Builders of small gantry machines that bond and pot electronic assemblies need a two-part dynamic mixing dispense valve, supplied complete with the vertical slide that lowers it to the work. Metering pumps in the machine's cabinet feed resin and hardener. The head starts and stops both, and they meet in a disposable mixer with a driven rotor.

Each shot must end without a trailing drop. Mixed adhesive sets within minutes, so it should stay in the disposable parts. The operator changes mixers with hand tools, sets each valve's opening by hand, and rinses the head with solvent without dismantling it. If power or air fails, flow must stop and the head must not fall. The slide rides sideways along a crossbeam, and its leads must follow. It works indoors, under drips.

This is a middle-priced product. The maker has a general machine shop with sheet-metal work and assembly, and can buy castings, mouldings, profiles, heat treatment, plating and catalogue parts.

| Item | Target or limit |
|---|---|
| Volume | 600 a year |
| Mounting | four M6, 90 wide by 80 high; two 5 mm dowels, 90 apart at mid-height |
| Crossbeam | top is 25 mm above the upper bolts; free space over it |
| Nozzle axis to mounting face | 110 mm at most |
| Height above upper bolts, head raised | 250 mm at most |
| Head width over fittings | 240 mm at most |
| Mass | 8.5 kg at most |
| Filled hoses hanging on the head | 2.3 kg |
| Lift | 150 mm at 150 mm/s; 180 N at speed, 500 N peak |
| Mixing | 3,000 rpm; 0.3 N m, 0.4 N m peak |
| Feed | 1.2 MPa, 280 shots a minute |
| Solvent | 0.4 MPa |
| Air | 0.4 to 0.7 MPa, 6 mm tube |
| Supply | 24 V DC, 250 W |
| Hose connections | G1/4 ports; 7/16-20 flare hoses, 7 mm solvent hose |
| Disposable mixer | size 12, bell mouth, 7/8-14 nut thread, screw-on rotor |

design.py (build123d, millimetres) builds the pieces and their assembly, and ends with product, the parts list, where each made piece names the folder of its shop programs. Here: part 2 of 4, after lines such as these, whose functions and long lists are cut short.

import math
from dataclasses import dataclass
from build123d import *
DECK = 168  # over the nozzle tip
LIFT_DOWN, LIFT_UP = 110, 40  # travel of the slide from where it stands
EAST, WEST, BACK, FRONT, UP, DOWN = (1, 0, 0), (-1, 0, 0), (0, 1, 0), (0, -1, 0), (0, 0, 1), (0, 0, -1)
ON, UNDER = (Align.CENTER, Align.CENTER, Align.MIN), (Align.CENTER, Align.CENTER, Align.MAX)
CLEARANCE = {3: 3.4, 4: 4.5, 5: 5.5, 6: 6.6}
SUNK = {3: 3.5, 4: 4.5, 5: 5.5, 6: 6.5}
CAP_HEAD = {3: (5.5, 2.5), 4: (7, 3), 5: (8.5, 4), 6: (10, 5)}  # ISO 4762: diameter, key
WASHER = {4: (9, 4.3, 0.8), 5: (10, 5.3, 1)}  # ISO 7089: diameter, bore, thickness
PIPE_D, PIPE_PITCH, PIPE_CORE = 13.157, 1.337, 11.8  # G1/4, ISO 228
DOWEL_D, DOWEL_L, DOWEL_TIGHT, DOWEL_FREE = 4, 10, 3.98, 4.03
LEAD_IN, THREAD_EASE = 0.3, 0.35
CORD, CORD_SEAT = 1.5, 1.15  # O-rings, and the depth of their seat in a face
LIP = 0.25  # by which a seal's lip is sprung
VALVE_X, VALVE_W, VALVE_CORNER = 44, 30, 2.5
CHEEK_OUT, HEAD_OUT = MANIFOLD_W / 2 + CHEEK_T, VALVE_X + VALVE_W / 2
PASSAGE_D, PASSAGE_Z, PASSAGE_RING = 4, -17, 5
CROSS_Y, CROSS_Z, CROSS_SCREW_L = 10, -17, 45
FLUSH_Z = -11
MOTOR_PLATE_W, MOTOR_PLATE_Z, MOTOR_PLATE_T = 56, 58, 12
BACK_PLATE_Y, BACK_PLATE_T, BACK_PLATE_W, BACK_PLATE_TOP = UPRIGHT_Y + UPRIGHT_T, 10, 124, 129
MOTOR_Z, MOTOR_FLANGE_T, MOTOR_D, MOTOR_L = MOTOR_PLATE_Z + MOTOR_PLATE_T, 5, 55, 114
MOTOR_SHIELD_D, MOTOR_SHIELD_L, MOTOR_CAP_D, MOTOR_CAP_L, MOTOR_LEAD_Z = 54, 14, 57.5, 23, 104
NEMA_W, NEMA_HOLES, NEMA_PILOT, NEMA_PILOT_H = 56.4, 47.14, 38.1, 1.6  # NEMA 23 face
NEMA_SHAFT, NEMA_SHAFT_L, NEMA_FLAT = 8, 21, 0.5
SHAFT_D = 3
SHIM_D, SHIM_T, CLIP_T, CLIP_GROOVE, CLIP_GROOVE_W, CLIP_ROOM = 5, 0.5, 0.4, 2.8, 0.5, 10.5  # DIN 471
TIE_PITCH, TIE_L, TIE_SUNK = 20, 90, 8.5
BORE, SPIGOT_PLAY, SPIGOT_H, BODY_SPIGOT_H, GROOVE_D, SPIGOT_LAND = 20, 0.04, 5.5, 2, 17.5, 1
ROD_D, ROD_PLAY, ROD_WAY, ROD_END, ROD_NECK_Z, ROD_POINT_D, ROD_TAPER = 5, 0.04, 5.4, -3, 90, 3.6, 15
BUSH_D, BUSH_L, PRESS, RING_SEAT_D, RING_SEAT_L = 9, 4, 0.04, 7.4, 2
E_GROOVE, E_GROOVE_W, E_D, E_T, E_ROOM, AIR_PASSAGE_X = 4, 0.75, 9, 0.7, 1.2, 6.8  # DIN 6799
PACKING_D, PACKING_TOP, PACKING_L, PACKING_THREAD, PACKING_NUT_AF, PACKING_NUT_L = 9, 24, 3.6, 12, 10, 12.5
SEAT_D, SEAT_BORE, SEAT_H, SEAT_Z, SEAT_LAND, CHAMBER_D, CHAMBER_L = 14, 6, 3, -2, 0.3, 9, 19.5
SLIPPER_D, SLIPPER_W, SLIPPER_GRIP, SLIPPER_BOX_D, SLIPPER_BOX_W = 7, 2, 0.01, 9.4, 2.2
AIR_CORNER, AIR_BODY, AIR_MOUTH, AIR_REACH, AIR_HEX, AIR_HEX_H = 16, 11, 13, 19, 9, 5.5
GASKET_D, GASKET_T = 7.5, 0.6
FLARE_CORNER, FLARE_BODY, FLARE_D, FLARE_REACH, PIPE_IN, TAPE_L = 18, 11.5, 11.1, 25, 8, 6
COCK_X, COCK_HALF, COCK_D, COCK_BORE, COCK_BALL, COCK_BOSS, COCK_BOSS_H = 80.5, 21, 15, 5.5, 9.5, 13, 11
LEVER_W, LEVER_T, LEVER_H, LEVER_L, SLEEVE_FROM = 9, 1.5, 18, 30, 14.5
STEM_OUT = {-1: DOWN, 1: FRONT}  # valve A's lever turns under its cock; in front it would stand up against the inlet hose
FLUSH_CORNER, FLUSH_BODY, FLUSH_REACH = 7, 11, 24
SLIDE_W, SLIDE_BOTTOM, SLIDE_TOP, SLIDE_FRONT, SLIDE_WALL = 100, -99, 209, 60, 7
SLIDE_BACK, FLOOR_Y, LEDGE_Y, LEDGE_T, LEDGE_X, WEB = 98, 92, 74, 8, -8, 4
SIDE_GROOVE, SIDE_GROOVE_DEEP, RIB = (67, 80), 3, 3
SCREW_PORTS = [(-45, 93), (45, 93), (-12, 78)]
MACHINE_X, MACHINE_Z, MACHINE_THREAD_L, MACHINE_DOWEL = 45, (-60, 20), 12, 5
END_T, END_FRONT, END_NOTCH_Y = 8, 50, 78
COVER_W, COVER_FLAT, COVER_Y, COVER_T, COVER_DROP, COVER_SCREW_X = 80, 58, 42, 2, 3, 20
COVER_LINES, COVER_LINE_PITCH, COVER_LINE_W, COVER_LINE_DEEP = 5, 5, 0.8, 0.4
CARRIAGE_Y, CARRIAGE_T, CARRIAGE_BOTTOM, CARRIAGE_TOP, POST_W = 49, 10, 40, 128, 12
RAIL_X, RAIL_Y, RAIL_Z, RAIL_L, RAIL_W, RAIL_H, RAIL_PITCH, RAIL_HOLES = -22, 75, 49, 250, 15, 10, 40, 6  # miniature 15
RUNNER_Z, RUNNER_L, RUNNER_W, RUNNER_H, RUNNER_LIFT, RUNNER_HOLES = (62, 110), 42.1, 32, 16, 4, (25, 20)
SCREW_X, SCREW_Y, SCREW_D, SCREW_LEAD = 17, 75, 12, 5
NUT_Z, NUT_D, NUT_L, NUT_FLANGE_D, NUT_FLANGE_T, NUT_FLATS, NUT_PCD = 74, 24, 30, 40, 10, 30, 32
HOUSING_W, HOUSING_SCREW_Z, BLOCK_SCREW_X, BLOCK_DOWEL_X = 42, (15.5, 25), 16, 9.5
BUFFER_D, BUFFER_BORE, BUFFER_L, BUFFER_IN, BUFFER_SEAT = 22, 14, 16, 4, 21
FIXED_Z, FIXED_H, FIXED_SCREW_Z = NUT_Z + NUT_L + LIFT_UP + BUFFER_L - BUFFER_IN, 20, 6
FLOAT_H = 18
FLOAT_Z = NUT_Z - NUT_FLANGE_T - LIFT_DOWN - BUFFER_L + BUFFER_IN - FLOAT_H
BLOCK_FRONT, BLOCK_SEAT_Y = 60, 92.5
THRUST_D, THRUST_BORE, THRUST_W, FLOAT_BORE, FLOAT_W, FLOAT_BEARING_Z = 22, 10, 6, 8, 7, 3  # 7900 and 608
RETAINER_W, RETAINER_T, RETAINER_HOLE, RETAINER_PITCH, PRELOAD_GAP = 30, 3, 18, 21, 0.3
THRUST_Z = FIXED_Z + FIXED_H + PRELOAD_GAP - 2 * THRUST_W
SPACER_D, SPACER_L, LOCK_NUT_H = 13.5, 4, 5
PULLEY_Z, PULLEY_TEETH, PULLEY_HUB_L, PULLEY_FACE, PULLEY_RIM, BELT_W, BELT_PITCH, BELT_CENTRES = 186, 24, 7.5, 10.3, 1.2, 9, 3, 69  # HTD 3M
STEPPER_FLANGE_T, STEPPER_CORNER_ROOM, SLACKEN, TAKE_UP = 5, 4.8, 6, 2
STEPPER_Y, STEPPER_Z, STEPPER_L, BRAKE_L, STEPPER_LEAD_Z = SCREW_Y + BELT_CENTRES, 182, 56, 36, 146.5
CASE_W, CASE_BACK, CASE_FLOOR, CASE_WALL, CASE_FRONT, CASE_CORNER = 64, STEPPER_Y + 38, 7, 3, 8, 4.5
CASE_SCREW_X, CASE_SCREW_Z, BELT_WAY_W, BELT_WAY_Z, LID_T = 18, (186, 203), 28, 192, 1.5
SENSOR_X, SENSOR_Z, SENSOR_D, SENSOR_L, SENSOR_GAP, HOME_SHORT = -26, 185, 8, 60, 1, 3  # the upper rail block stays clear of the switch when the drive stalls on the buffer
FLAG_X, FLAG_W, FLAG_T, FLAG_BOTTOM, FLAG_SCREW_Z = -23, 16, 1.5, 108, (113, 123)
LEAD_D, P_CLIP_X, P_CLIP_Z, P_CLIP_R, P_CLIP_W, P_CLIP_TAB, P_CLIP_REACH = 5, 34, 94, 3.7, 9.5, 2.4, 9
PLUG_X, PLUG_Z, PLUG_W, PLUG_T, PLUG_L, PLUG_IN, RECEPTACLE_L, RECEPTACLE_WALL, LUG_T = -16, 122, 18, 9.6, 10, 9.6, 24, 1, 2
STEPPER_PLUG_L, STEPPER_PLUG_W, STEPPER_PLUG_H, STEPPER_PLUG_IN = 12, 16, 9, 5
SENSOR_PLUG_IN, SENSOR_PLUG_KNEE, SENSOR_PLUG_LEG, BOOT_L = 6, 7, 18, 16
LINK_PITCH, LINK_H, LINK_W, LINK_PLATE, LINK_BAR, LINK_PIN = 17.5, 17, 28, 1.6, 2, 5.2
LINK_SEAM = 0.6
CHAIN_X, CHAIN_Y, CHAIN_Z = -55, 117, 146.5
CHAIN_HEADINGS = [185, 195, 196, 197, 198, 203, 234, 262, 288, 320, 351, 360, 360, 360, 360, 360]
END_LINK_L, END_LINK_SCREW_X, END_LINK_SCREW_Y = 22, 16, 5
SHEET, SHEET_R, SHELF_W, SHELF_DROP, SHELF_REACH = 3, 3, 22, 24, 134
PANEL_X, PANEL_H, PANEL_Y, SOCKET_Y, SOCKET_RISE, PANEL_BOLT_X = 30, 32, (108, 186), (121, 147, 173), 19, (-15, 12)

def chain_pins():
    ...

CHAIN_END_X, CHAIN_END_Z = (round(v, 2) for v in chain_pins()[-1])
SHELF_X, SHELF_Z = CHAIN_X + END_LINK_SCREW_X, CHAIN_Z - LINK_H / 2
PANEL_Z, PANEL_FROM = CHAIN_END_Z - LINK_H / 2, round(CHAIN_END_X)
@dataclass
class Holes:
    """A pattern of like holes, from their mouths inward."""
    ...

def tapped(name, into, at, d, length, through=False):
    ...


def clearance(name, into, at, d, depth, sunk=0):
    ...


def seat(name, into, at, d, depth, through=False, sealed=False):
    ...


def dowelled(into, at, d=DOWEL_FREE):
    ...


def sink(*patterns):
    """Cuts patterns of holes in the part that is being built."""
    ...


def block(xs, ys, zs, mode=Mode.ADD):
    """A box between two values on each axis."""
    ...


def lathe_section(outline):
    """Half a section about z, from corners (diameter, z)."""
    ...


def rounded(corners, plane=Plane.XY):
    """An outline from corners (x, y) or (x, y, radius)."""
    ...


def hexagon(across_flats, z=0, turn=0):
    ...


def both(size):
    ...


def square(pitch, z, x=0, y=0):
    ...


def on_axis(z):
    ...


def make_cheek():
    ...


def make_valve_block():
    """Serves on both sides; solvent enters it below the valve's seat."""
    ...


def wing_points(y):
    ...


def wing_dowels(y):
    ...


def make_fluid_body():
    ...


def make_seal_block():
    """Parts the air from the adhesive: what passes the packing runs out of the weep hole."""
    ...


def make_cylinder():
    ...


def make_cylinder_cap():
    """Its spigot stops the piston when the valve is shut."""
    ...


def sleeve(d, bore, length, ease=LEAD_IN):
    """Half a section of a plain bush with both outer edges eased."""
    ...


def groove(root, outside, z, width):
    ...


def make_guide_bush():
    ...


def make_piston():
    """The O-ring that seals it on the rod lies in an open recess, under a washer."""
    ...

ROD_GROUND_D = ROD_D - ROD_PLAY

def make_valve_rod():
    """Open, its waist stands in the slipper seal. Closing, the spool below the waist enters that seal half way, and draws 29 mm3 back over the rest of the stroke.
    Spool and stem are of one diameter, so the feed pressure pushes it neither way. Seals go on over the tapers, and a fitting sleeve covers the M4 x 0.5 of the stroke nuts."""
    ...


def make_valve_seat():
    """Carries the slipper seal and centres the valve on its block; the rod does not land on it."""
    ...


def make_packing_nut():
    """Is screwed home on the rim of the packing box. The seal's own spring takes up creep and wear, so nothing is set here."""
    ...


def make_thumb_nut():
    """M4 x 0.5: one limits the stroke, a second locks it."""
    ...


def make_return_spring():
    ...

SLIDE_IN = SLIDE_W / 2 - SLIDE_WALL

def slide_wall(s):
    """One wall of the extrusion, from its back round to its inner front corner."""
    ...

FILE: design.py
SLIDE_SECTION = [*slide_wall(-1), (-SLIDE_IN, LEDGE_Y, 0.5), (LEDGE_X, LEDGE_Y, 0.5), (LEDGE_X, FLOOR_Y, 0.5),
                 (SLIDE_IN - RIB, FLOOR_Y, 0.5), (SLIDE_IN - RIB, LEDGE_Y + LEDGE_T, 0.5), (SLIDE_IN, LEDGE_Y + LEDGE_T - RIB, 0.5), *slide_wall(1)[::-1]]
SLIDE_HOLLOW = [(RIB - SLIDE_IN, LEDGE_Y + LEDGE_T, 1), (LEDGE_X - WEB, LEDGE_Y + LEDGE_T, 1), (LEDGE_X - WEB, FLOOR_Y, 1), (RIB - SLIDE_IN, FLOOR_Y, 1)]
RAIL_SEAT = (RAIL_X - RAIL_W / 2, RAIL_X + RAIL_W / 2 + 0.2), (LEDGE_Y, RAIL_Y), (SLIDE_BOTTOM, SLIDE_TOP)  # the rail is pushed against the left flank
BLOCK_SEATS = [(SCREW_X, z + h / 2, HOUSING_W + 2, h + 4) for z, h in ((FIXED_Z, FIXED_H), (FLOAT_Z, FLOAT_H))]  # middle, width, height
SEAT_CORNER = 3.5
RAIL_SCREW_Z = [RAIL_Z + (k - (RAIL_HOLES - 1) / 2) * RAIL_PITCH for k in range(RAIL_HOLES)]
BLOCK_SCREWS, BLOCK_DOWELS = ([(SCREW_X + x, z) for z in (FIXED_Z + FIXED_SCREW_Z, FLOAT_Z + FLOAT_H / 2) for x in both(out)] for out in (BLOCK_SCREW_X, BLOCK_DOWEL_X))
EXIT_D, FLOAT_EXITS = 4.6, [(x, SLIDE_BACK, z) for x, z in BLOCK_SCREWS[2:]]  # countersinks where these threads come out in the mounting face
CASE_SCREWS = [(SCREW_X + x, z) for z in CASE_SCREW_Z for x in both(CASE_SCREW_X)]
LUG_X, LUG_Z = -PLUG_W / 2 + 3, RECEPTACLE_L + 5
SHELF_SCREWS = [(SHELF_X + x, SHELF_Z - SHELF_DROP + 7) for x in (-4.5, 4.5)]
BELT_WAY = [(SCREW_X - BELT_WAY_W / 2, SLIDE_TOP + 10), (SCREW_X - BELT_WAY_W / 2, BELT_WAY_Z, 3.5), (SCREW_X + BELT_WAY_W / 2, BELT_WAY_Z, 3.5), (SCREW_X + BELT_WAY_W / 2, SLIDE_TOP + 10)]
SLIDE_HOLES = [
    tapped("rail screws", BACK, [(RAIL_X, RAIL_Y, z) for z in RAIL_SCREW_Z], 3, LEDGE_Y + LEDGE_T - RAIL_Y, through=True),
    Holes("home switch way", BACK, [(SENSOR_X, LEDGE_Y, SENSOR_Z)], SENSOR_D + 0.5, LEDGE_T, "through"),
    Holes("home switch thread", FRONT, [(SENSOR_X, SLIDE_BACK, SENSOR_Z)], SENSOR_D - 1, SLIDE_BACK - FLOOR_Y, "through", thread=(SENSOR_D, 1, SLIDE_BACK - FLOOR_Y)),
    tapped("screws of cable clip and receptacle", FRONT, [(P_CLIP_X, SLIDE_BACK, P_CLIP_Z - P_CLIP_REACH), (PLUG_X + LUG_X, SLIDE_BACK, PLUG_Z + LUG_Z)], 3, SLIDE_BACK - FLOOR_Y, through=True),
    tapped("bearing block screws", BACK, [(x, BLOCK_SEAT_Y, z) for x, z in BLOCK_SCREWS], 4, SLIDE_BACK - BLOCK_SEAT_Y, through=True),
    seat("bearing block dowels", BACK, [(x, BLOCK_SEAT_Y, z) for x, z in BLOCK_DOWELS], DOWEL_FREE, SLIDE_BACK - BLOCK_SEAT_Y, through=True),
    clearance("belt case screws", BACK, [(x, FLOOR_Y, z) for x, z in CASE_SCREWS], 4, SLIDE_BACK - FLOOR_Y),
    tapped("machine bolts", FRONT, [(x, SLIDE_BACK, z) for z in MACHINE_Z for x in both(MACHINE_X)], 6, MACHINE_THREAD_L),
    Holes("machine dowels", FRONT, [(x, SLIDE_BACK, sum(MACHINE_Z) / 2) for x in both(MACHINE_X)], MACHINE_DOWEL, 9, fit=True),
    tapped("chain bracket screws", FRONT, [(x, SLIDE_BACK, z) for x, z in SHELF_SCREWS], 3, 7.5),
]
SLIDE_END_HOLES = [tapped("end plate screws", into, [(x, y, z) for x, y in SCREW_PORTS], 4, 10) for into, z in ((DOWN, SLIDE_TOP), (UP, SLIDE_BOTTOM))]


def make_slide_body():
    """The rail's seat and the dowel holes of both bearing blocks are cut in one holding. The machine's bolts and dowels go into blind holes in the two ribs."""
    with BuildPart() as body:
        extrude(rounded(SLIDE_SECTION, Plane.XY.offset(SLIDE_BOTTOM)), SLIDE_TOP - SLIDE_BOTTOM, dir=UP)
        extrude(rounded(SLIDE_HOLLOW, Plane.XY.offset(SLIDE_BOTTOM)), SLIDE_TOP - SLIDE_BOTTOM, dir=UP, mode=Mode.SUBTRACT)
        block(*RAIL_SEAT, Mode.SUBTRACT)
        with BuildSketch(Plane.XZ.offset(-FLOOR_Y)):
            for x, z, width, height in BLOCK_SEATS:
                with Locations((x, z)):
                    RectangleRounded(width, height, SEAT_CORNER)
        extrude(amount=FLOOR_Y - BLOCK_SEAT_Y, mode=Mode.SUBTRACT)
        extrude(rounded(BELT_WAY, Plane.XZ.offset(-FLOOR_Y)), SLIDE_BACK - FLOOR_Y, dir=BACK, mode=Mode.SUBTRACT)
        sink(*SLIDE_HOLES, *SLIDE_END_HOLES)
        with Locations(*[Plane(p, z_dir=BACK) for p in FLOAT_EXITS]):
            Cone(0, EXIT_D / 2, EXIT_D / 2, align=UNDER, mode=Mode.SUBTRACT)
    return body.part


COVER_IN = COVER_Y + COVER_T
COVER_ENDS = SLIDE_BOTTOM - END_T, SLIDE_TOP + END_T
COVER_SECTION = [(-COVER_W / 2, COVER_IN + COVER_DROP), (-COVER_W / 2, COVER_Y + COVER_DROP), (-COVER_FLAT / 2, COVER_Y),
                 *[((k - COVER_LINES // 2) * COVER_LINE_PITCH + x, COVER_Y + y) for k in range(COVER_LINES) for x, y in ((-COVER_LINE_W / 2, 0), (0, COVER_LINE_DEEP), (COVER_LINE_W / 2, 0))],
                 (COVER_FLAT / 2, COVER_Y), (COVER_W / 2, COVER_Y + COVER_DROP), (COVER_W / 2, COVER_IN + COVER_DROP), (COVER_FLAT / 2, COVER_IN), (-COVER_FLAT / 2, COVER_IN)]
COVER_HOLES = clearance("cover screws", BACK, [(x, COVER_Y, z) for z in (SLIDE_BOTTOM - END_T / 2, SLIDE_TOP + END_T / 2) for x in both(COVER_SCREW_X)], 3, COVER_T)


def make_slide_cover():
    with BuildPart() as cover:
        extrude(rounded(COVER_SECTION, Plane.XY.offset(COVER_ENDS[0])), COVER_ENDS[1] - COVER_ENDS[0], dir=UP)
        sink(COVER_HOLES)
    return cover.part


def end_outline(ear):
    """An end plate's outline; its brow carries the cover."""
    half = [(COVER_FLAT / 2 - 1, COVER_IN), (COVER_W / 2 - 1, COVER_IN + COVER_DROP + 0.3), *ear, (SLIDE_W / 2, SLIDE_BACK)]
    return half + [(-c[0], *c[1:]) for c in half[::-1]]


TOP_OUTLINE = end_outline([(COVER_W / 2 + 3, END_FRONT, 8), (SLIDE_W / 2, END_FRONT)])
BOTTOM_OUTLINE = end_outline([(COVER_W / 2 - 1, END_NOTCH_Y, 6.5), (SLIDE_W / 2, END_NOTCH_Y)])


def end_holes(into):
    return [clearance("body screws", into, [(x, y, END_T * (into == DOWN)) for x, y in SCREW_PORTS], 4, END_T, SUNK[4]),
            tapped("cover screws", BACK, [(x, COVER_IN, END_T / 2) for x in both(COVER_SCREW_X)], 3, 7)]


def make_top_plate():
    with BuildPart() as plate:
        extrude(rounded(TOP_OUTLINE), END_T)
        sink(*end_holes(DOWN))
    return plate.part


def make_bottom_plate():
    with BuildPart() as plate:
        extrude(rounded(BOTTOM_OUTLINE), END_T)
        sink(*end_holes(UP))
    return plate.part


POST_Y, CARRIAGE_BACK = BACK_PLATE_Y + BACK_PLATE_T, CARRIAGE_Y + CARRIAGE_T
CARRIAGE_BOX = both(BACK_PLATE_W / 2), (POST_Y, CARRIAGE_BACK), (CARRIAGE_BOTTOM, CARRIAGE_TOP)
CARRIAGE_CHANNEL = both(BACK_PLATE_W / 2 - POST_W), (POST_Y, CARRIAGE_Y), (CARRIAGE_BOTTOM, CARRIAGE_TOP)
RUNNER_SCREWS = [(RAIL_X + x, CARRIAGE_Y, z + dz) for z in RUNNER_Z for dz in both(RUNNER_HOLES[1] / 2) for x in both(RUNNER_HOLES[0] / 2)]
HOUSING_SCREWS = [(SCREW_X + x, CARRIAGE_Y, NUT_Z + z) for z in HOUSING_SCREW_Z for x in both(BLOCK_SCREW_X)]
DATUM_PINS = [(RAIL_X - (RUNNER_W + DOWEL_D) / 2, CARRIAGE_BACK, z) for z in RUNNER_Z]  # they lie against the rail blocks' reference side
FLAG_SCREWS = [(FLAG_X, CARRIAGE_Y, z) for z in FLAG_SCREW_Z]
CARRIAGE_HOLES = [
    dowelled(BACK, wing_dowels(POST_Y), DOWEL_TIGHT),
    dowelled(FRONT, DATUM_PINS, DOWEL_TIGHT),
    tapped("flag screws", BACK, FLAG_SCREWS, 3, CARRIAGE_T, through=True),
    tapped("back plate screws", BACK, wing_points(POST_Y), 4, 12),
    clearance("runner screws", BACK, RUNNER_SCREWS, 3, CARRIAGE_T, SUNK[3]),
    clearance("nut housing screws", BACK, HOUSING_SCREWS, 4, CARRIAGE_T, SUNK[4]),
]


def make_carriage():
    """Passes under the cover; its two posts carry the back plate."""
    with BuildPart() as carriage:
        block(*CARRIAGE_BOX)
        block(*CARRIAGE_CHANNEL, Mode.SUBTRACT)
        sink(*CARRIAGE_HOLES)
    return carriage.part


FLAG_OUTLINE = [(x, z, 1.5) for x, z in ((-FLAG_W / 2, FLAG_BOTTOM), (FLAG_W / 2, FLAG_BOTTOM), (FLAG_W / 2, SENSOR_Z + HOME_SHORT - LIFT_UP), (-FLAG_W / 2, SENSOR_Z + HOME_SHORT - LIFT_UP))]
FLAG_HOLES = clearance("screws", UP, [(0, z, 0) for z in FLAG_SCREW_Z], 3, FLAG_T)


def make_home_flag():
    """Stands up from the carriage, so that the home switch lies beyond the end of the rail with no other steel near its face."""
    with BuildPart() as flag:
        extrude(rounded(FLAG_OUTLINE), FLAG_T)
        sink(FLAG_HOLES)
    return flag.part


NUT_SCREW_PITCH = NUT_PCD * math.sin(math.radians(45))
NUT_HOUSING_BOX = both(HOUSING_W / 2), (CARRIAGE_BACK - SCREW_Y, NUT_FLATS / 2), (0, NUT_L)
NUT_HOUSING_HOLES = [
    seat("ball nut", UP, on_axis(0), NUT_D, NUT_L, through=True),
    tapped("flange screws", UP, square(NUT_SCREW_PITCH, 0), 4, 7.5),
    tapped("carriage screws", BACK, [(x, CARRIAGE_BACK - SCREW_Y, z) for z in HOUSING_SCREW_Z for x in both(BLOCK_SCREW_X)], 4, 8),
]


def make_nut_housing():
    with BuildPart() as housing:
        block(*NUT_HOUSING_BOX)
        sink(*NUT_HOUSING_HOLES)
    return housing.part


FIXED_SUNK, FLOAT_SUNK = 8, 7.4  # the floating block's screws end short of the slide's mounting face


def bearing_block_box(height):
    return both(HOUSING_W / 2), (BLOCK_FRONT - SCREW_Y, BLOCK_SEAT_Y - SCREW_Y), (0, height)


def bearing_block_foot(z, sunk):
    return [clearance("floor screws", BACK, [(x, BLOCK_FRONT - SCREW_Y, z) for x in both(BLOCK_SCREW_X)], 4, BLOCK_SEAT_Y - BLOCK_FRONT, sunk),
            dowelled(FRONT, [(x, BLOCK_SEAT_Y - SCREW_Y, z) for x in both(BLOCK_DOWEL_X)], DOWEL_TIGHT)]


FIXED_HOLES = [
    Holes("screw way", DOWN, on_axis(FIXED_H), BUFFER_BORE, FIXED_H, "through"),
    Holes("room for the inner rings", DOWN, on_axis(FIXED_H), 19, 2 * THRUST_W + 1, "flat"),
    seat("bearing seat", DOWN, on_axis(FIXED_H), THRUST_D, 2 * THRUST_W - PRELOAD_GAP),
    tapped("retainer screws", DOWN, square(RETAINER_PITCH, FIXED_H), 3, 6),
    Holes("buffer seat", UP, on_axis(0), BUFFER_SEAT, BUFFER_IN, "flat"),
    *bearing_block_foot(FIXED_SCREW_Z, FIXED_SUNK),
]


def make_fixed_bearing_block():
    with BuildPart() as fixed:
        block(*bearing_block_box(FIXED_H))
        sink(*FIXED_HOLES)
    return fixed.part


FLOAT_HOLES = [
    seat("bearing seat", UP, on_axis(0), THRUST_D, FLOAT_BEARING_Z + FLOAT_W + 1),
    Holes("screw way", UP, on_axis(0), BUFFER_BORE, FLOAT_H, "through"),
    Holes("buffer seat", DOWN, on_axis(FLOAT_H), BUFFER_SEAT, BUFFER_IN, "flat"),
    *bearing_block_foot(FLOAT_H / 2, FLOAT_SUNK),
]


def make_floating_bearing_block():
    with BuildPart() as floating:
        block(*bearing_block_box(FLOAT_H))
        sink(*FLOAT_HOLES)
    return floating.part


RETAINER_OUTLINE = [(x, y, 3) for x, y, _ in square(RETAINER_W, 0)]
RETAINER_HOLES = [Holes("screw way", UP, on_axis(0), RETAINER_HOLE, RETAINER_T, "through"), clearance("screws", UP, square(RETAINER_PITCH, 0), 3, RETAINER_T)]


def make_bearing_retainer():
    with BuildPart() as retainer:
        extrude(rounded(RETAINER_OUTLINE), RETAINER_T)
        sink(*RETAINER_HOLES)
    return retainer.part


SPACER_BORE = THRUST_BORE + 0.1


def make_bearing_spacer():
    with BuildPart() as spacer:
        revolve(sleeve(SPACER_D, SPACER_BORE, SPACER_L))
    return spacer.part


# The belt case counts from the stepper's axis and face.
CASE_H, CASE_YS = SLIDE_TOP - STEPPER_Z, (SLIDE_BACK - STEPPER_Y, CASE_BACK - STEPPER_Y)
CASE_BOX = both(CASE_W / 2), CASE_YS, (0, CASE_H)
CASE_ROOM = [(s * (CASE_W / 2 - CASE_WALL), y, CASE_CORNER) for s, y in ((-1, CASE_YS[0] + CASE_FRONT), (1, CASE_YS[0] + CASE_FRONT), (1, CASE_YS[1] - 7), (-1, CASE_YS[1] - 7))]
CASE_BELT_WAY = both(BELT_WAY_W / 2), (CASE_YS[0], CASE_YS[0] + CASE_FRONT), (BELT_WAY_Z - STEPPER_Z, CASE_H)
LID_SCREWS = [(x, y) for y in (CASE_YS[0] + 4, CASE_YS[1] - 3.5) for x in both(CASE_W / 2 - 5)]
CASE_SLOTS = [(0, 0, NEMA_PILOT + 0.4), *[(x, y, CLEARANCE[4]) for x, y, _ in square(NEMA_HOLES, 0)]]  # x, y, width
CASE_HOLES = [
    tapped("lid screws", DOWN, [(x, y, CASE_H) for x, y in LID_SCREWS], 3, 7.5),
    tapped("slide screws", BACK, [(x - SCREW_X, CASE_YS[0], z - STEPPER_Z) for x, z in CASE_SCREWS[2:]], 4, CASE_FRONT, through=True),
    tapped("slide screws", BACK, [(x - SCREW_X, CASE_YS[0], z - STEPPER_Z) for x, z in CASE_SCREWS[:2]], 4, 7.5),
]


def make_belt_case():
    """The stepper hangs in slots. Pushed in, it lets the belt pass over the flanges, which takes 5; it is drawn back to tension the belt, and tightened from above."""
    with BuildPart() as case:
        block(*CASE_BOX)
        extrude(rounded(CASE_ROOM, Plane.XY.offset(CASE_FLOOR)), CASE_H - CASE_FLOOR, mode=Mode.SUBTRACT)
        block(*CASE_BELT_WAY, Mode.SUBTRACT)
        with BuildSketch():
            for x, y, width in CASE_SLOTS:
                with Locations((x, y + (TAKE_UP - SLACKEN) / 2)):
                    SlotCenterToCenter(SLACKEN + TAKE_UP, width, rotation=90)
        extrude(amount=CASE_FLOOR, mode=Mode.SUBTRACT)
        sink(*CASE_HOLES)
    return case.part


LID_OUTLINE = [(s * CASE_W / 2, y, 2) for s, y in ((-1, CASE_YS[0] + 0.3), (1, CASE_YS[0] + 0.3), (1, CASE_YS[1]), (-1, CASE_YS[1]))]
LID_HOLES = clearance("screws", UP, [(x, y, 0) for x, y in LID_SCREWS], 3, LID_T)


def make_belt_lid():
    with BuildPart() as lid:
        extrude(rounded(LID_OUTLINE), LID_T)
        sink(LID_HOLES)
    return lid.part


SHELF_HOLES = [
    clearance("slide screws", BACK, [(x - SHELF_X, 0, z - SHELF_Z) for x, z in SHELF_SCREWS], 3, SHEET),
    tapped("chain screws", DOWN, [(0, CHAIN_Y + y - SLIDE_BACK, 0) for y in both(END_LINK_SCREW_Y)], 3, SHEET, through=True),
]


def make_chain_bracket():
    reach = SHELF_REACH - SLIDE_BACK
    with BuildPart() as bracket:
        extrude(rounded([(0, -SHELF_DROP), (SHEET, -SHELF_DROP), (SHEET, -SHEET, SHEET_R), (reach, -SHEET), (reach, 0), (0, 0, SHEET_R + SHEET)], Plane.YZ), SHELF_W / 2, both=True)
        sink(*SHELF_HOLES)
    return bracket.part


SOCKET_HOLE = 16.2  # GX16
PANEL_HOLES = [
    Holes("sockets", EAST, [(PANEL_X, y, SOCKET_RISE) for y in SOCKET_Y], SOCKET_HOLE, SHEET, "through"),
    clearance("machine bolts", DOWN, [(x, PANEL_Y[1] - 20, 0) for x in PANEL_BOLT_X], 5, SHEET),
    tapped("chain screws", DOWN, [(CHAIN_END_X + END_LINK_SCREW_X, CHAIN_Y + y, 0) for y in both(END_LINK_SCREW_Y)], 3, SHEET, through=True),
]


def make_connector_bracket():
    """Takes the chain's fixed end and the three sockets for the control cabinet. The slide passes it with 10 to spare, and what is on the slide's back passes above it."""
    with BuildPart() as bracket:
        extrude(rounded([(PANEL_FROM, 0), (PANEL_FROM, -SHEET), (PANEL_X + SHEET, -SHEET, SHEET_R + SHEET), (PANEL_X + SHEET, PANEL_H), (PANEL_X, PANEL_H), (PANEL_X, 0, SHEET_R)],
                        Plane.XZ.offset(-PANEL_Y[0])), PANEL_Y[1] - PANEL_Y[0], dir=BACK)
        sink(*PANEL_HOLES)
    return bracket.part


# ---------------------------------------------------------------- standard parts
def shank(d, length):
    tip = 0.12 * d
    return [(0, -length), (d - 2 * tip, -length), (d, tip - length), (d, 0)]


def make_cap_screw(d, length):
    head, key = CAP_HEAD[d]
    with BuildPart() as screw:
        revolve(lathe_section([*shank(d, length), (head, 0), (head, 0.9 * d), (head - 0.2 * d, d), (0, d)]))
        extrude(hexagon(key, d), -0.55 * d, mode=Mode.SUBTRACT)
    return screw.part


def make_button_screw(length):
    with BuildPart() as screw:
        revolve(lathe_section([*shank(3, length), (5.7, 0), (5.7, 0.25), (5.2, 0.66), (4, 1.25), (2.6, 1.65), (0, 1.65)]))
        extrude(hexagon(2, 1.65), -1.1, mode=Mode.SUBTRACT)
    return screw.part


def make_set_screw(length):
    with BuildPart() as screw:
        revolve(lathe_section([*shank(3, length), (0, 0)]))
        extrude(hexagon(1.5), -1.6, mode=Mode.SUBTRACT)
    return screw.part


def make_ring(d, bore, width):
    """A washer, shim, buffer or bearing ring."""
    with BuildPart() as ring:
        Cylinder(d / 2, width, align=ON)
        Hole(bore / 2)
    return ring.part


def make_dowel():
    with BuildPart() as dowel:
        revolve(sleeve(DOWEL_D, 0, DOWEL_L))
    return dowel.part


def make_o_ring(bore):
    with BuildPart() as ring:
        Torus((bore + CORD) / 2, CORD / 2)
    return ring.part


def make_e_clip():
    with BuildPart() as clip:
        with BuildSketch():
            Circle(E_D / 2)
            Circle(E_GROOVE / 2, mode=Mode.SUBTRACT)
            Polygon((0, -1.67), (5, -2.5), (5, 2.5), (0, 1.67), align=None, mode=Mode.SUBTRACT)
        extrude(amount=E_T)
    return clip.part


def make_circlip(root, thick, band, lug, gap):
    with BuildPart() as clip:
        with BuildSketch():
            with Locations((0, 0.2 * band)):
                Circle(root / 2 + 0.8 * band)
            with Locations((0, -0.3 * root)):
                Rectangle(gap + 2 * lug * 0.85, root / 2 + lug, align=(Align.CENTER, Align.MAX))
            Circle(root / 2 + lug, mode=Mode.INTERSECT)
            Circle(root / 2, mode=Mode.SUBTRACT)
            Rectangle(gap, root + 2 * lug, align=(Align.CENTER, Align.MAX), mode=Mode.SUBTRACT)
        extrude(amount=thick)
    return clip.part


def make_thin_nut(d, across_flats, height):
    with BuildPart() as nut:
        extrude(hexagon(across_flats), height)
        revolve(sleeve(1.2 * across_flats, d, height, 0.1 * across_flats), mode=Mode.INTERSECT)
    return nut.part


def make_lip_seal(shaft, d, length):
    """Its open side, in which the spring lies, faces the adhesive."""
    cup = 0.6 * length
    with BuildPart() as seal:
        revolve(lathe_section([(shaft - 2 * LIP, 0), (shaft + 1, 0), (shaft + 1.3, cup), (d - 1.2, cup), (d - 1, 0), (d, 0), (d, length), (shaft + 0.2, length), (shaft + 0.2, cup)]))
    return seal.part


def make_slipper_seal():
    """The O-ring round it keeps it pressed on the spool. Its own bore is barely tight, so that the spring alone draws the spool in."""
    bore = ROD_GROUND_D - 2 * SLIPPER_GRIP
    with BuildPart() as seal:
        revolve(lathe_section([(bore + 2 * LEAD_IN, 0), (SLIPPER_D, 0), (SLIPPER_D, SLIPPER_W), (bore + 2 * LEAD_IN, SLIPPER_W), (bore, SLIPPER_W - LEAD_IN), (bore, LEAD_IN)]))
    return seal.part


def make_p_clip():
    """The cable runs along x at z = 0, and the tab lies on y = 0."""
    with BuildPart() as clip:
        with BuildSketch(Plane.YZ):
            with Locations((P_CLIP_R, 0)):
                Circle(P_CLIP_R)
            Rectangle(P_CLIP_TAB, P_CLIP_REACH + 4, align=(Align.MIN, Align.MAX))
            with Locations((P_CLIP_R, 0)):
                Circle(LEAD_D / 2, mode=Mode.SUBTRACT)
        extrude(amount=P_CLIP_W / 2, both=True)
        sink(clearance("screw", BACK, [(0, 0, -P_CLIP_REACH)], 3, P_CLIP_TAB))
    return clip.part


# ---------------------------------------------------------------- bought units
def make_mixer_motor():
    """Its face is z = 0 and its lead leaves toward -x."""
    cap_z = MOTOR_L - MOTOR_CAP_L
    with BuildPart() as motor:
        Box(MOTOR_PLATE_W, MOTOR_PLATE_W, MOTOR_FLANGE_T, align=ON)
        fillet(motor.edges().filter_by(Axis.Z), 4)
        revolve(lathe_section([(0, -NEMA_PILOT_H), (NEMA_PILOT - 0.65, -NEMA_PILOT_H), (NEMA_PILOT - 0.05, 0.3 - NEMA_PILOT_H), (NEMA_PILOT - 0.05, 1), (MOTOR_SHIELD_D, 1), (MOTOR_SHIELD_D, MOTOR_SHIELD_L),
                               (MOTOR_D, MOTOR_SHIELD_L + 0.3), (MOTOR_D, cap_z), (MOTOR_CAP_D, cap_z), (MOTOR_CAP_D, MOTOR_L - 1), (MOTOR_CAP_D - 2, MOTOR_L), (0, MOTOR_L)]))
        with BuildSketch(Plane.XY.offset(MOTOR_SHIELD_L)):  # flutes of the case
            with PolarLocations(MOTOR_D / 2 + 0.8, 8, start_angle=-5):
                Circle(1.2)
        extrude(amount=cap_z - MOTOR_SHIELD_L, mode=Mode.SUBTRACT)
        with Locations(Plane((1 - MOTOR_CAP_D / 2, 0, MOTOR_LEAD_Z), z_dir=WEST)):  # grommet
            Cylinder(6, 3, align=ON)
        sink(clearance("flange", UP, square(NEMA_HOLES, 0), 4, MOTOR_FLANGE_T),
             Holes("rotor", UP, on_axis(-NEMA_PILOT_H), NEMA_SHAFT + 0.1, 20, "flat"),
             Holes("vent", (1, 1, 0), [(-19.5, -19.5, 7.5)], 3, 4, "flat"),
             Holes("cap screws", DOWN, square(32, MOTOR_L), 6, 1.5, "flat"))
    return motor.part


def make_motor_shaft():
    """Points to -z, with its flat toward -x."""
    with BuildPart() as shaft:
        revolve(lathe_section([(0, -NEMA_SHAFT_L), (NEMA_SHAFT - 1, -NEMA_SHAFT_L), (NEMA_SHAFT, 0.5 - NEMA_SHAFT_L), (NEMA_SHAFT, 18.2), (0, 18.2)]))
        block((-NEMA_SHAFT, NEMA_FLAT - NEMA_SHAFT / 2), both(NEMA_SHAFT), (-NEMA_SHAFT_L, -4), Mode.SUBTRACT)
    return shaft.part


def plug_key(width, height, plane=Plane.XY):
    """The outline of a plug's nose: one corner is cut off, so that it goes in one way only."""
    x, y = width / 2, height / 2
    return rounded([(-x, -y), (x, -y), (x, y - 2), (x - 2, y), (-x, y)], plane)


def make_stepper():
    """Its face is z = 0, the brake hangs on its tail, and its socket opens toward -x."""
    with BuildPart() as stepper:
        for top, length, corner in ((0, 10, 4), (-10, STEPPER_L - 22, 7), (12 - STEPPER_L, 12, 4)):
            with BuildSketch(Plane.XY.offset(top)) as outline:
                Rectangle(NEMA_W, NEMA_W)
                chamfer(outline.vertices(), corner)
            extrude(amount=-length)
        Cylinder(NEMA_PILOT / 2, NEMA_PILOT_H, align=ON)
        with Locations((0, 0, -STEPPER_L)):
            Cylinder(NEMA_W / 2 - 1, BRAKE_L, align=UNDER)
        chamfer(stepper.faces().sort_by(Axis.Z)[0].edges(), 1.5)
        extrude(plug_key(STEPPER_PLUG_W - 2, STEPPER_PLUG_H - 2, Plane((-NEMA_W / 2, 0, STEPPER_LEAD_Z - STEPPER_Z), x_dir=BACK, z_dir=WEST)), STEPPER_PLUG_IN, dir=EAST, mode=Mode.SUBTRACT)
        with BuildSketch(Plane.XY.offset(-STEPPER_FLANGE_T)):  # corners cut back to the flange
            with GridLocations(NEMA_HOLES, NEMA_HOLES, 2, 2):
                Circle(STEPPER_CORNER_ROOM)
        extrude(amount=STEPPER_FLANGE_T - STEPPER_L, mode=Mode.SUBTRACT)
        sink(Holes("flange", DOWN, square(NEMA_HOLES, 0), 4, STEPPER_FLANGE_T, "through"), Holes("rotor", DOWN, on_axis(NEMA_PILOT_H), NEMA_SHAFT + 0.1, 20, "flat"))
    return stepper.part


def make_stepper_plug():
    """It bears on z = 0, and its lead leaves toward -x."""
    with BuildPart() as plug:
        Box(STEPPER_PLUG_W, STEPPER_PLUG_H, STEPPER_PLUG_L, align=ON)
        extrude(plug_key(STEPPER_PLUG_W - 2 + PRESS, STEPPER_PLUG_H - 2 + PRESS), STEPPER_PLUG_IN, dir=DOWN)
    return plug.part


PLUG_AXIS = Plane((0, RECEPTACLE_WALL + PLUG_T / 2, 0))


def make_mixer_receptacle():
    """It lies on y = 0, and its mouth is at z = 0."""
    half, back = PLUG_W / 2 + RECEPTACLE_WALL, PLUG_T + 2 * RECEPTACLE_WALL
    with BuildPart() as receptacle:
        block(both(half), (0, back), (0, RECEPTACLE_L))
        block((-half, LUG_X + 4), (0, LUG_T), (RECEPTACLE_L, LUG_Z + 4))
        extrude(rounded([(back, 1), (back + 1.2, 4), (back, 4)], Plane.YZ), 1.7, both=True)  # catch
        extrude(plug_key(PLUG_W, PLUG_T, PLUG_AXIS), PLUG_IN, dir=UP, mode=Mode.SUBTRACT)
        sink(clearance("screw", BACK, [(LUG_X, 0, LUG_Z)], 3, LUG_T))
    return receptacle.part


def make_mixer_plug():
    back = PLUG_T + 2 * RECEPTACLE_WALL
    with BuildPart() as plug:
        extrude(plug_key(PLUG_W, PLUG_T, PLUG_AXIS.offset(-PLUG_L)), PLUG_L + PLUG_IN, dir=UP)
        latch = [(-2, -3), (1.4, -3), (1.4, -PLUG_L), (2.6, -PLUG_L), (2.6, 6.5), (1.2, 6.5), (0.2, 4.1), (1.4, 4.1), (1.4, -1.5), (-2, -1.5)]
        extrude(rounded([(back + y, z) for y, z in latch], Plane.YZ), 2, both=True)
    return plug.part


PULLEY_HUB, PULLEY_SCREW_Z = 16, PULLEY_HUB_L / 2
PULLEY_R = PULLEY_TEETH * BELT_PITCH / (2 * math.pi)
BELT_Z = PULLEY_Z + PULLEY_HUB_L + PULLEY_RIM + PULLEY_FACE / 2


def make_pulley():
    tips, teeth_z = PULLEY_R - 0.38, PULLEY_HUB_L + PULLEY_RIM
    with BuildPart() as pulley:
        Cylinder(PULLEY_HUB / 2, PULLEY_HUB_L, align=ON)
        with Locations((0, 0, PULLEY_HUB_L), (0, 0, teeth_z + PULLEY_FACE)):
            Cylinder(13, PULLEY_RIM, align=ON)
        with BuildSketch(Plane.XY.offset(teeth_z)):
            Circle(tips)
            with PolarLocations(tips - 0.3, PULLEY_TEETH):
                Circle(1, mode=Mode.SUBTRACT)
        extrude(amount=PULLEY_FACE)
        Hole(NEMA_SHAFT / 2)
        sink(Holes("set screw", EAST, [(-PULLEY_HUB / 2, 0, PULLEY_SCREW_Z)], 3, 5, "through"))
    return pulley.part


def make_belt():
    with BuildPart() as belt:  # from its back to the land between its teeth
        with BuildSketch():
            with Locations((0, BELT_CENTRES / 2)):
                SlotCenterToCenter(BELT_CENTRES, 2 * (PULLEY_R + 0.8), rotation=90)
                SlotCenterToCenter(BELT_CENTRES, 2 * (PULLEY_R - 0.38), rotation=90, mode=Mode.SUBTRACT)
        extrude(amount=BELT_W / 2, both=True)
    return belt.part


SCREW_LOW = FLOAT_Z + FLOAT_BEARING_Z + FLOAT_W
LOCK_NUT_Z = THRUST_Z + 2 * THRUST_W + SPACER_L


def make_ball_screw():
    top, clip = PULLEY_Z + 20, SCREW_LOW - FLOAT_W
    with BuildPart() as screw:
        revolve(lathe_section([(0, FLOAT_Z), (FLOAT_BORE - 1, FLOAT_Z), (FLOAT_BORE, FLOAT_Z + 0.5), (FLOAT_BORE, SCREW_LOW), (SCREW_D, SCREW_LOW), (SCREW_D, THRUST_Z), (THRUST_BORE, THRUST_Z),
                               (THRUST_BORE, PULLEY_Z), (NEMA_SHAFT, PULLEY_Z), (NEMA_SHAFT, top - 0.5), (NEMA_SHAFT - 1, top), (0, top)]))
        revolve(groove(7.6, SCREW_D, clip - 0.9, 0.9), mode=Mode.SUBTRACT)
        block((-NEMA_SHAFT, NEMA_FLAT - NEMA_SHAFT / 2), both(NEMA_SHAFT), (PULLEY_Z, top), Mode.SUBTRACT)
    return screw.part


def make_ball_nut():
    with BuildPart() as nut:
        Cylinder(NUT_FLANGE_D / 2, NUT_FLANGE_T, align=UNDER)
        Box(NUT_FLANGE_D, NUT_FLATS, NUT_FLANGE_T, align=UNDER, mode=Mode.INTERSECT)
        Cylinder(NUT_D / 2 - 0.01, NUT_L, align=ON)
        chamfer(nut.faces().sort_by(Axis.Z)[-1].edges(), 0.5)
        Hole(SCREW_D / 2 + 0.1)
        sink(clearance("flange", DOWN, square(NUT_SCREW_PITCH, 0), 4, NUT_FLANGE_T))
    return nut.part


def rail_section(play):
    flank = [(RAIL_W / 2, -play), (RAIL_W / 2, 4.5), (6.3, 5.8), (6.3, 6.8), (RAIL_W / 2, 8), (RAIL_W / 2, RAIL_H + play)]
    return rounded([(x + play, -h) for x, h in flank] + [(-x - play, -h) for x, h in flank[::-1]])


def make_rail():
    """Lies on y = 0 and runs along z."""
    with BuildPart() as rail:
        extrude(rail_section(0), RAIL_L / 2, both=True)
        sink(Holes("screws", BACK, [(0, -RAIL_H, z - RAIL_Z) for z in RAIL_SCREW_Z], 3.5, RAIL_H, "through", counterbore=(6, 4.5)))
    return rail.part

RUNNER_TAPS = [(x, -RUNNER_H, z) for z in both(RUNNER_HOLES[1] / 2) for x in both(RUNNER_HOLES[0] / 2)]


def make_runner():
    with BuildPart() as runner:
        block(both(RUNNER_W / 2), (-RUNNER_H, -RUNNER_LIFT), both(13.35))
        block(both(RUNNER_W / 2 - 0.5), (0.6 - RUNNER_H, -RUNNER_LIFT), both(RUNNER_L / 2))
        extrude(rail_section(0.05), RUNNER_L, both=True, mode=Mode.SUBTRACT)
        sink(Holes("screws", BACK, RUNNER_TAPS, 3, 4.5, "flat"))
    return runner.part


def make_home_switch():
    """Its face, z = 0, sees the flag for the last 3 mm of the way up; its thread sets the gap."""
    with BuildPart() as switch:
        revolve(sleeve(SENSOR_D, 0, SENSOR_L, 0.6))
    return switch.part


def make_home_switch_plug():
    """Its ring screws over the switch's tail, which ends at z = 0, and its lead leaves toward +x."""
    with BuildPart() as plug:
        revolve(lathe_section([(SENSOR_D, -SENSOR_PLUG_IN), (10, -SENSOR_PLUG_IN), (10, 1), (9, 1), (9, SENSOR_PLUG_KNEE + 4.5), (0, SENSOR_PLUG_KNEE + 4.5), (0, 0), (SENSOR_D, 0)]))
        add(spout(lathe_section([(0, 0), (8, 0), (8, SENSOR_PLUG_LEG - 6), (5, SENSOR_PLUG_LEG), (0, SENSOR_PLUG_LEG)]), SENSOR_PLUG_KNEE))
    return plug.part


def make_air_stud():
    """Elbows seat on z = 0 with their thread toward -z, and their mouth toward +x."""
    with BuildPart() as stud:
        extrude(hexagon(AIR_HEX), AIR_HEX_H)
        revolve(lathe_section([*shank(5, 4), (5, AIR_HEX_H + 4), (0, AIR_HEX_H + 4)]))
        revolve(groove(5, GASKET_D + 0.4, 0, GASKET_T - 0.1), mode=Mode.SUBTRACT)
        Hole(1.25)
    return stud.part


def spout(outline, corner):
    """An elbow's leg, along +x at the height of its corner."""
    with BuildPart(mode=Mode.PRIVATE) as leg:
        revolve(outline)
    return Plane((0, 0, corner), z_dir=EAST) * leg.part


def make_air_elbow():
    heel, mouth = AIR_BODY / 2 + 0.2, AIR_MOUTH / 2
    with BuildPart() as elbow:
        with Locations((0, 0, AIR_HEX_H)):
            Cylinder(AIR_BODY / 2 - 0.2, AIR_CORNER - AIR_HEX_H, align=ON)
        add(spout(rounded([(0, -heel), (heel, -heel, heel - 1.5), (heel, 5.5), (mouth - 0.3, 7), (mouth - 0.3, AIR_REACH - 3), (4, AIR_REACH - 3), (4, AIR_REACH - 2),
                           (mouth, AIR_REACH - 2), (mouth, AIR_REACH, 0.8), (0, AIR_REACH)], Plane.XZ), AIR_CORNER))
        sink(Holes("swivel", UP, on_axis(AIR_HEX_H), 2.5, AIR_CORNER - AIR_HEX_H + 1.5, "flat", counterbore=(5, 4)),
             Holes("tube", WEST, [(AIR_REACH, 0, AIR_CORNER)], 2.3, AIR_REACH, "flat", counterbore=(6.1, 15)))
    return elbow.part


def forged_elbow(corner, body, leg, bore):
    """R1/4 below, a square knee, and a leg of corners (diameter, reach)."""
    half, heel = body / 2, max(corner - body / 2 - 3, 1)
    with BuildPart() as elbow:
        extrude(rounded([(-half, heel), (half + 1, heel), (half + 1, corner + half), (-half, corner + half, 4)], Plane.XZ), half, both=True)
        chamfer(elbow.edges().filter_by(Plane.XZ), 1.2)
        revolve(lathe_section([(0, -PIPE_IN), (PIPE_D - 1.4, -PIPE_IN), (PIPE_D, 0.7 - PIPE_IN), (PIPE_D, min(heel, 7)), (body - 1, min(heel, 7) + 1), (body - 1, heel + 2), (0, heel + 2)]))
        add(spout(lathe_section([(0, 0), *leg, (0, leg[-1][1])]), corner))
        sink(Holes("bore", UP, on_axis(-PIPE_IN), bore + 1, corner + PIPE_IN + bore / 2 + 0.3, "flat"), Holes("bore", WEST, [(leg[-1][1], 0, corner)], bore, leg[-1][1], "flat"))
    return elbow.part


def make_inlet_elbow():
    """R1/4 to a 7/16-20 flare for the pressure hose."""
    crests = [(FLARE_D - 1.2 * (k % 2), 9 + k * 0.635) for k in range(17)]
    return forged_elbow(FLARE_CORNER, FLARE_BODY, [(9, 0), (9, 8.3), *crests, (9, 19.8), (9, FLARE_REACH - 2.5), (5.8, FLARE_REACH)], 4.8)


def make_flush_elbow():
    barbs = [(d, z + dz) for z in (10, 14.5, 19) for d, dz in ((7, 0), (8.6, 0), (7, 4))]
    return forged_elbow(FLUSH_CORNER, FLUSH_BODY, [(7, 0), *barbs, (7, FLUSH_REACH)], 4.5)


def sector(inner, outer, start, end, z):
    with BuildSketch(Plane.XY.offset(z)) as ring:
        Circle(outer)
        Polygon((0, 0), *[(3 * outer * math.cos(a), 3 * outer * math.sin(a)) for a in map(math.radians, (start, (start + end) / 2, end))], align=None, mode=Mode.INTERSECT)
        Circle(inner, mode=Mode.SUBTRACT)
    return ring.sketch


def make_ball_valve():
    """The pipe runs along x with its male end toward -x; the stem stands along z."""
    male = COCK_X - HEAD_OUT + PIPE_IN
    with BuildPart() as body:
        with BuildPart(mode=Mode.PRIVATE) as barrel:
            revolve(lathe_section([(0, -male), (PIPE_D - 1.4, -male), (PIPE_D, 0.7 - male), (PIPE_D, -15), (COCK_D, -14), (COCK_D, 8), (COCK_D - 1, 8.5), (COCK_D - 1, COCK_HALF), (0, COCK_HALF)]))
            extrude(hexagon(COCK_D - 1, 1 - COCK_HALF), 5)
            extrude(hexagon(COCK_D, 10.5), COCK_HALF - 10.5)
        with Locations(Plane((0, 0, 0), x_dir=BACK, z_dir=EAST)):
            add(barrel.part)
        Cylinder(COCK_BOSS / 2, COCK_BOSS_H, align=ON)
        extrude(sector(4.7, COCK_BOSS / 2, 120, 150, COCK_BOSS_H), LEVER_T + 0.2)  # stop lug
        Sphere(COCK_BALL / 2 + 0.05, mode=Mode.SUBTRACT)
        sink(Holes("stem", DOWN, on_axis(COCK_BOSS_H), 5.1, COCK_BOSS_H, "through"),
             Holes("bore", WEST, [(COCK_HALF, 0, 0)], COCK_BORE, COCK_HALF + male, "through", counterbore=(PIPE_D, PIPE_IN + 2)))
    return body.part


def make_ball_and_lever():
    """Shut: the lever stands across the pipe, toward -y."""
    z = COCK_BOSS_H + 0.1
    with BuildPart() as lever:
        Sphere(COCK_BALL / 2)
        Cylinder(2.5, LEVER_H + 0.5, align=ON)
        with Locations((0, 0, z)):
            Cylinder(COCK_BOSS / 2, LEVER_T, align=ON)
        extrude(sector(4.5, COCK_BOSS, 30, 150, z), LEVER_T, mode=Mode.SUBTRACT)
        crank = [(-3, z), (-8, z), (-12.5, LEVER_H), (-LEVER_L, LEVER_H)]
        extrude(rounded(crank + [(y + 0.5, h + LEVER_T) for y, h in crank[::-1]], Plane.YZ), LEVER_W / 2, both=True)
        extrude(hexagon(8, z + LEVER_T), 4)
        Cylinder(COCK_BORE / 2, 2 * COCK_BALL, rotation=(90, 0, 0), mode=Mode.SUBTRACT)
    return lever.part


def make_lever_sleeve():
    with BuildPart() as grip:
        half = LEVER_W / 2 + 1
        extrude(rounded([(-half, -SLEEVE_FROM), (-half, -LEVER_L - 3, half - 0.5), (half, -LEVER_L - 3, half - 0.5), (half, -SLEEVE_FROM)], Plane.XY.offset(LEVER_H - 1)), LEVER_T + 2)
        chamfer(grip.edges().filter_by(Plane.XY).filter_by(lambda e: e.center().Y < -SLEEVE_FROM - 1), 0.6)
        block(both(LEVER_W / 2 - 0.04), (-LEVER_L, -SLEEVE_FROM), (LEVER_H + 0.02, LEVER_H + LEVER_T - 0.02), Mode.SUBTRACT)
    return grip.part


def side_plates(outer, eye, end, hollow=None):
    """Two side plates with a round eye at x = eye that reach to x = end, hollowed for the next link's eye."""
    y = LINK_W / 2 - (0 if outer else LINK_PLATE + 0.2)
    with BuildPart(mode=Mode.PRIVATE) as plates:
        with BuildSketch(Plane.XZ.offset(-y), Plane.XZ.offset(y - LINK_PLATE)):
            with Locations(((eye + end) / 2, 0)):
                Rectangle(abs(end - eye), LINK_H)
            with Locations((eye, 0)):
                Circle(LINK_H / 2)
                if outer:
                    Circle(LINK_PIN / 2, mode=Mode.SUBTRACT)
            if hollow is not None:
                with Locations((hollow, 0)):
                    Circle(LINK_H / 2 + LINK_SEAM, mode=Mode.SUBTRACT)
        extrude(amount=LINK_PLATE)
        if not outer:
            with BuildSketch(Plane.XZ.offset(LINK_SEAM - LINK_W / 2), Plane.XZ.offset(y)):
                with Locations((eye, 0)):
                    Circle(LINK_PIN / 2 + 0.1)
            extrude(amount=LINK_PLATE + 0.2 - LINK_SEAM)
    return plates.part


def chain_link():
    """From its pin at x = 0 to the next; the chain curls toward +z."""
    inner, middle = LINK_W / 2 - 2 * LINK_PLATE - 0.2, LINK_PITCH / 2
    with BuildPart() as link:
        add(side_plates(True, 0, LINK_PITCH - 5.5, LINK_PITCH))
        add(side_plates(False, LINK_PITCH, 5.5, 0))
        with BuildSketch(Plane.XZ.offset(-LINK_W / 2), Plane.XZ.offset(inner)):  # where both plates are one
            with Locations((middle, 0)):
                Rectangle(LINK_PITCH - 11, LINK_H)
            with Locations((0, 0), (LINK_PITCH, 0)):
                Circle(LINK_H / 2 + LINK_SEAM, mode=Mode.SUBTRACT)
        extrude(amount=LINK_W / 2 - inner)
        for half, zs in ((6, (LINK_H / 2 - LINK_BAR, LINK_H / 2)), (4, (-LINK_H / 2, LINK_BAR - LINK_H / 2))):
            block((middle - half, middle + half), both(inner - 0.2), zs)
            block((middle - 1, middle + 1), both(inner + 1), zs)
    return link.part


def chain_end(outer):
    """Its eye is at x = 0, and it is screwed down through its floor."""
    inner = LINK_W / 2 - LINK_PLATE * (1 if outer else 2) - 0.2
    with BuildPart() as end:
        add(side_plates(outer, 0, END_LINK_L))
        block((LINK_H / 2 + 1, END_LINK_L), both(inner + 1), (-LINK_H / 2, LINK_BAR - LINK_H / 2))
        sink(clearance("screws", UP, [(END_LINK_SCREW_X, y, -LINK_H / 2) for y in both(END_LINK_SCREW_Y)], 3, LINK_BAR))
    return end.part


def make_cable_chain():
    """It comes snapped together, with an end link at each end."""
    with BuildPart() as chain:
        with Locations((CHAIN_X, 0, CHAIN_Z)):
            add(chain_end(False))
        with Locations(*[Location((x, 0, z), (0, -heading, 0)) for (x, z), heading in zip(chain_pins(), CHAIN_HEADINGS)]):
            add(chain_link())
        with Locations((CHAIN_END_X, 0, CHAIN_END_Z)):
            add(chain_end(True))
    return chain.part


def make_socket(pins):
    """GX16: its flange bears on z = 0, and the plug comes from +z."""
    with BuildPart() as socket:
        revolve(lathe_section([(0, -7.5), (16, -7.5), (16, -2.5), (19, -2.5), (19, 0), (16, 0), (16, 11.1), (15.2, 11.5), (13.2, 11.5), (13.2, 1), (0, 1)]))
        block(both(1.1), (6, 7.2), (1, 11.5), Mode.SUBTRACT)  # slot for the plug's key
        with Locations((0, 0, -12)):
            with PolarLocations(3.8, min(pins, 7)):
                Cylinder(0.5, 21.5, align=ON)
            if pins > 7:
                Cylinder(0.5, 21.5, align=ON)
    return socket.part


def make_socket_boot():
    """Covers the solder tails of a socket."""
    with BuildPart() as boot:
        revolve(lathe_section([(15.8, -2.5), (18, -2.5), (18, -9), (10, -BOOT_L), (8, -BOOT_L), (8, 1 - BOOT_L), (15.8, -8.5)]))
    return boot.part


def make_socket_nut():
    with BuildPart() as nut:
        extrude(hexagon(18), 2)
        Hole(8)
    return nut.part


# ---------------------------------------------------------------- assembly
def world(x, y, z):
    return [x, y, z + DECK]


def at(x=0, y=0, z=0, turn=0):
    return Location(world(x, y, z), (0, 0, turn))


def facing(point, out, x_dir=None):
    """A part with its z axis along out."""
    return Location(Plane(origin=world(*point), x_dir=x_dir, z_dir=out))


def valves(z):
    """The same place in the left valve and in the right one."""
    return [at(-VALVE_X, 0, z, 180), at(VALVE_X, 0, z)]


def aimed(side, z, degrees):
    """An elbow on the outer side of a valve, its mouth turned up from the front."""
    return facing((side * HEAD_OUT, 0, z), (side, 0, 0), (0, -math.cos(math.radians(degrees)), math.sin(math.radians(degrees))))


def screws(points, out, sunk=0):
    return [facing(Vector(p) - Vector(out) * sunk, out) for p in points]


def male(d, pitch, start, end):
    return {"male": True, "d": d, "pitch": pitch, "from": list(start), "to": list(end)}


def taper(start, end):
    """R1/4, ISO 7."""
    return {**male(PIPE_D, PIPE_PITCH, start, end), "taper": "1:16"}


def female(d, pitch, start, end):
    return {**male(d, pitch, start, end), "male": False}


def made(name, material, finish, **more):
    return {name: {"folder": name.lower().replace(" ", "_"), "material": material, "finish": finish, **more}}


def bought(name, what, finish=None, material=None, grams=None, **more):
    given = {"finish": finish, "material": material, "grams": grams}
    return {name: {"bought": what, **{k: v for k, v in given.items() if v}, **more}}


def copies(name, first, last=None):
    return [f"{name}-{k}" for k in (range(first, last + 1) if last else range(1, first + 1))]


def put(names, way=None, travel=30, **more):
    return {"put": [names] if isinstance(names, str) else names, **({"from": list(way), "travel": travel} if way else {}), **more}


if __name__ == "__main__":
    m3x8, m3x10, m3x12, m4x12, m4x16, m4x30 = (make_cap_screw(*size) for size in ((3, 8), (3, 10), (3, 12), (4, 12), (4, 16), (4, 30)))
    m5x12, m6x12, tie_screw, cross_screw = (make_cap_screw(*size) for size in ((5, 12), (6, 12), (4, TIE_L), (4, CROSS_SCREW_L)))
    button, short_button, set_screw, dowel = make_button_screw(8), make_button_screw(5), make_set_screw(4), make_dowel()
    cheek, fluid_body, seal_block, cylinder, cap = make_cheek(), make_fluid_body(), make_seal_block(), make_cylinder(), make_cylinder_cap()
    bush, piston, rod, valve_seat = make_guide_bush(), make_piston(), make_valve_rod(), make_valve_seat()
    packing, slipper = make_lip_seal(ROD_D, PACKING_D, PACKING_L), make_slipper_seal()
    stepper_washer, piston_washer, boot = make_ring(*WASHER[4]), make_ring(*WASHER[ROD_D]), make_socket_boot()
    packing_nut, thumb_nut, spring, e_clip = make_packing_nut(), make_thumb_nut(), make_return_spring(), make_e_clip()
    rod_ring, passage_ring, bore_ring, seat_ring, body_ring = (make_o_ring(bore) for bore in (ROD_D, PASSAGE_RING, BORE - 2 * CORD, SLIPPER_D, SEAT_D))
    thrust_inner, thrust_outer = make_ring(13.8, THRUST_BORE, THRUST_W), make_ring(THRUST_D, 13.9, THRUST_W)
    shim, circlip, buffer = make_ring(SHIM_D, SHAFT_D + 0.05, SHIM_T), make_circlip(CLIP_GROOVE, CLIP_T, 0.8, 1.9, 0.8), make_ring(BUFFER_D, BUFFER_BORE, BUFFER_L)
    air_stud, air_elbow, inlet_elbow, tape = make_air_stud(), make_air_elbow(), make_inlet_elbow(), make_ring(PIPE_D + 0.4, PIPE_D, TAPE_L)
    motor_shaft, pulley, runner, socket_nut = make_motor_shaft(), make_pulley(), make_runner(), make_socket_nut()
    gasket = make_ring(GASKET_D, 5, GASKET_T)
    valve_block, ball_valve, ball_and_lever, lever_sleeve, flush_elbow = make_valve_block(), make_ball_valve(), make_ball_and_lever(), make_lever_sleeve(), make_flush_elbow()
    cocks = [facing((s * COCK_X, 0, FLUSH_Z), STEM_OUT[s], (s, 0, 0)) for s in both(1)]
    on_screw = lambda z: at(SCREW_X, SCREW_Y, z)
    pulley_axes = (SCREW_Y, STEPPER_Y)
    assembly = Compound(children=[
        at() * make_slide_body(),  # Slide body-1
        at() * make_slide_cover(),  # Slide cover-1
        at(z=SLIDE_TOP) * make_top_plate(),  # Top plate-1
        at(z=SLIDE_BOTTOM - END_T) * make_bottom_plate(),  # Bottom plate-1
        *[p * m4x12 for out, z in ((UP, SLIDE_TOP + END_T), (DOWN, SLIDE_BOTTOM - END_T)) for p in screws([(x, y, z) for x, y in SCREW_PORTS], out, SUNK[4])],  # End plate screw
        *[p * button for p in screws(COVER_HOLES.at, FRONT)],  # Cover screw
        at(RAIL_X, RAIL_Y, RAIL_Z) * make_rail(),  # Profile rail-1
        *[p * m3x12 for p in screws([(RAIL_X, RAIL_Y - RAIL_H, z) for z in RAIL_SCREW_Z], FRONT, 4.5)],  # Rail screw
        *[at(RAIL_X, RAIL_Y, z) * runner for z in RUNNER_Z],  # Rail block
        on_screw(0) * make_ball_screw(),  # Ball screw-1
        on_screw(NUT_Z) * make_ball_nut(),  # Ball nut-1
        on_screw(NUT_Z) * make_nut_housing(),  # Nut housing-1
        *[p * m4x16 for p in screws(square(NUT_SCREW_PITCH, NUT_Z - NUT_FLANGE_T, SCREW_X, SCREW_Y), DOWN)],  # Nut screw
        on_screw(FIXED_Z) * make_fixed_bearing_block(),  # Fixed bearing block-1
        on_screw(FLOAT_Z) * make_floating_bearing_block(),  # Floating bearing block-1
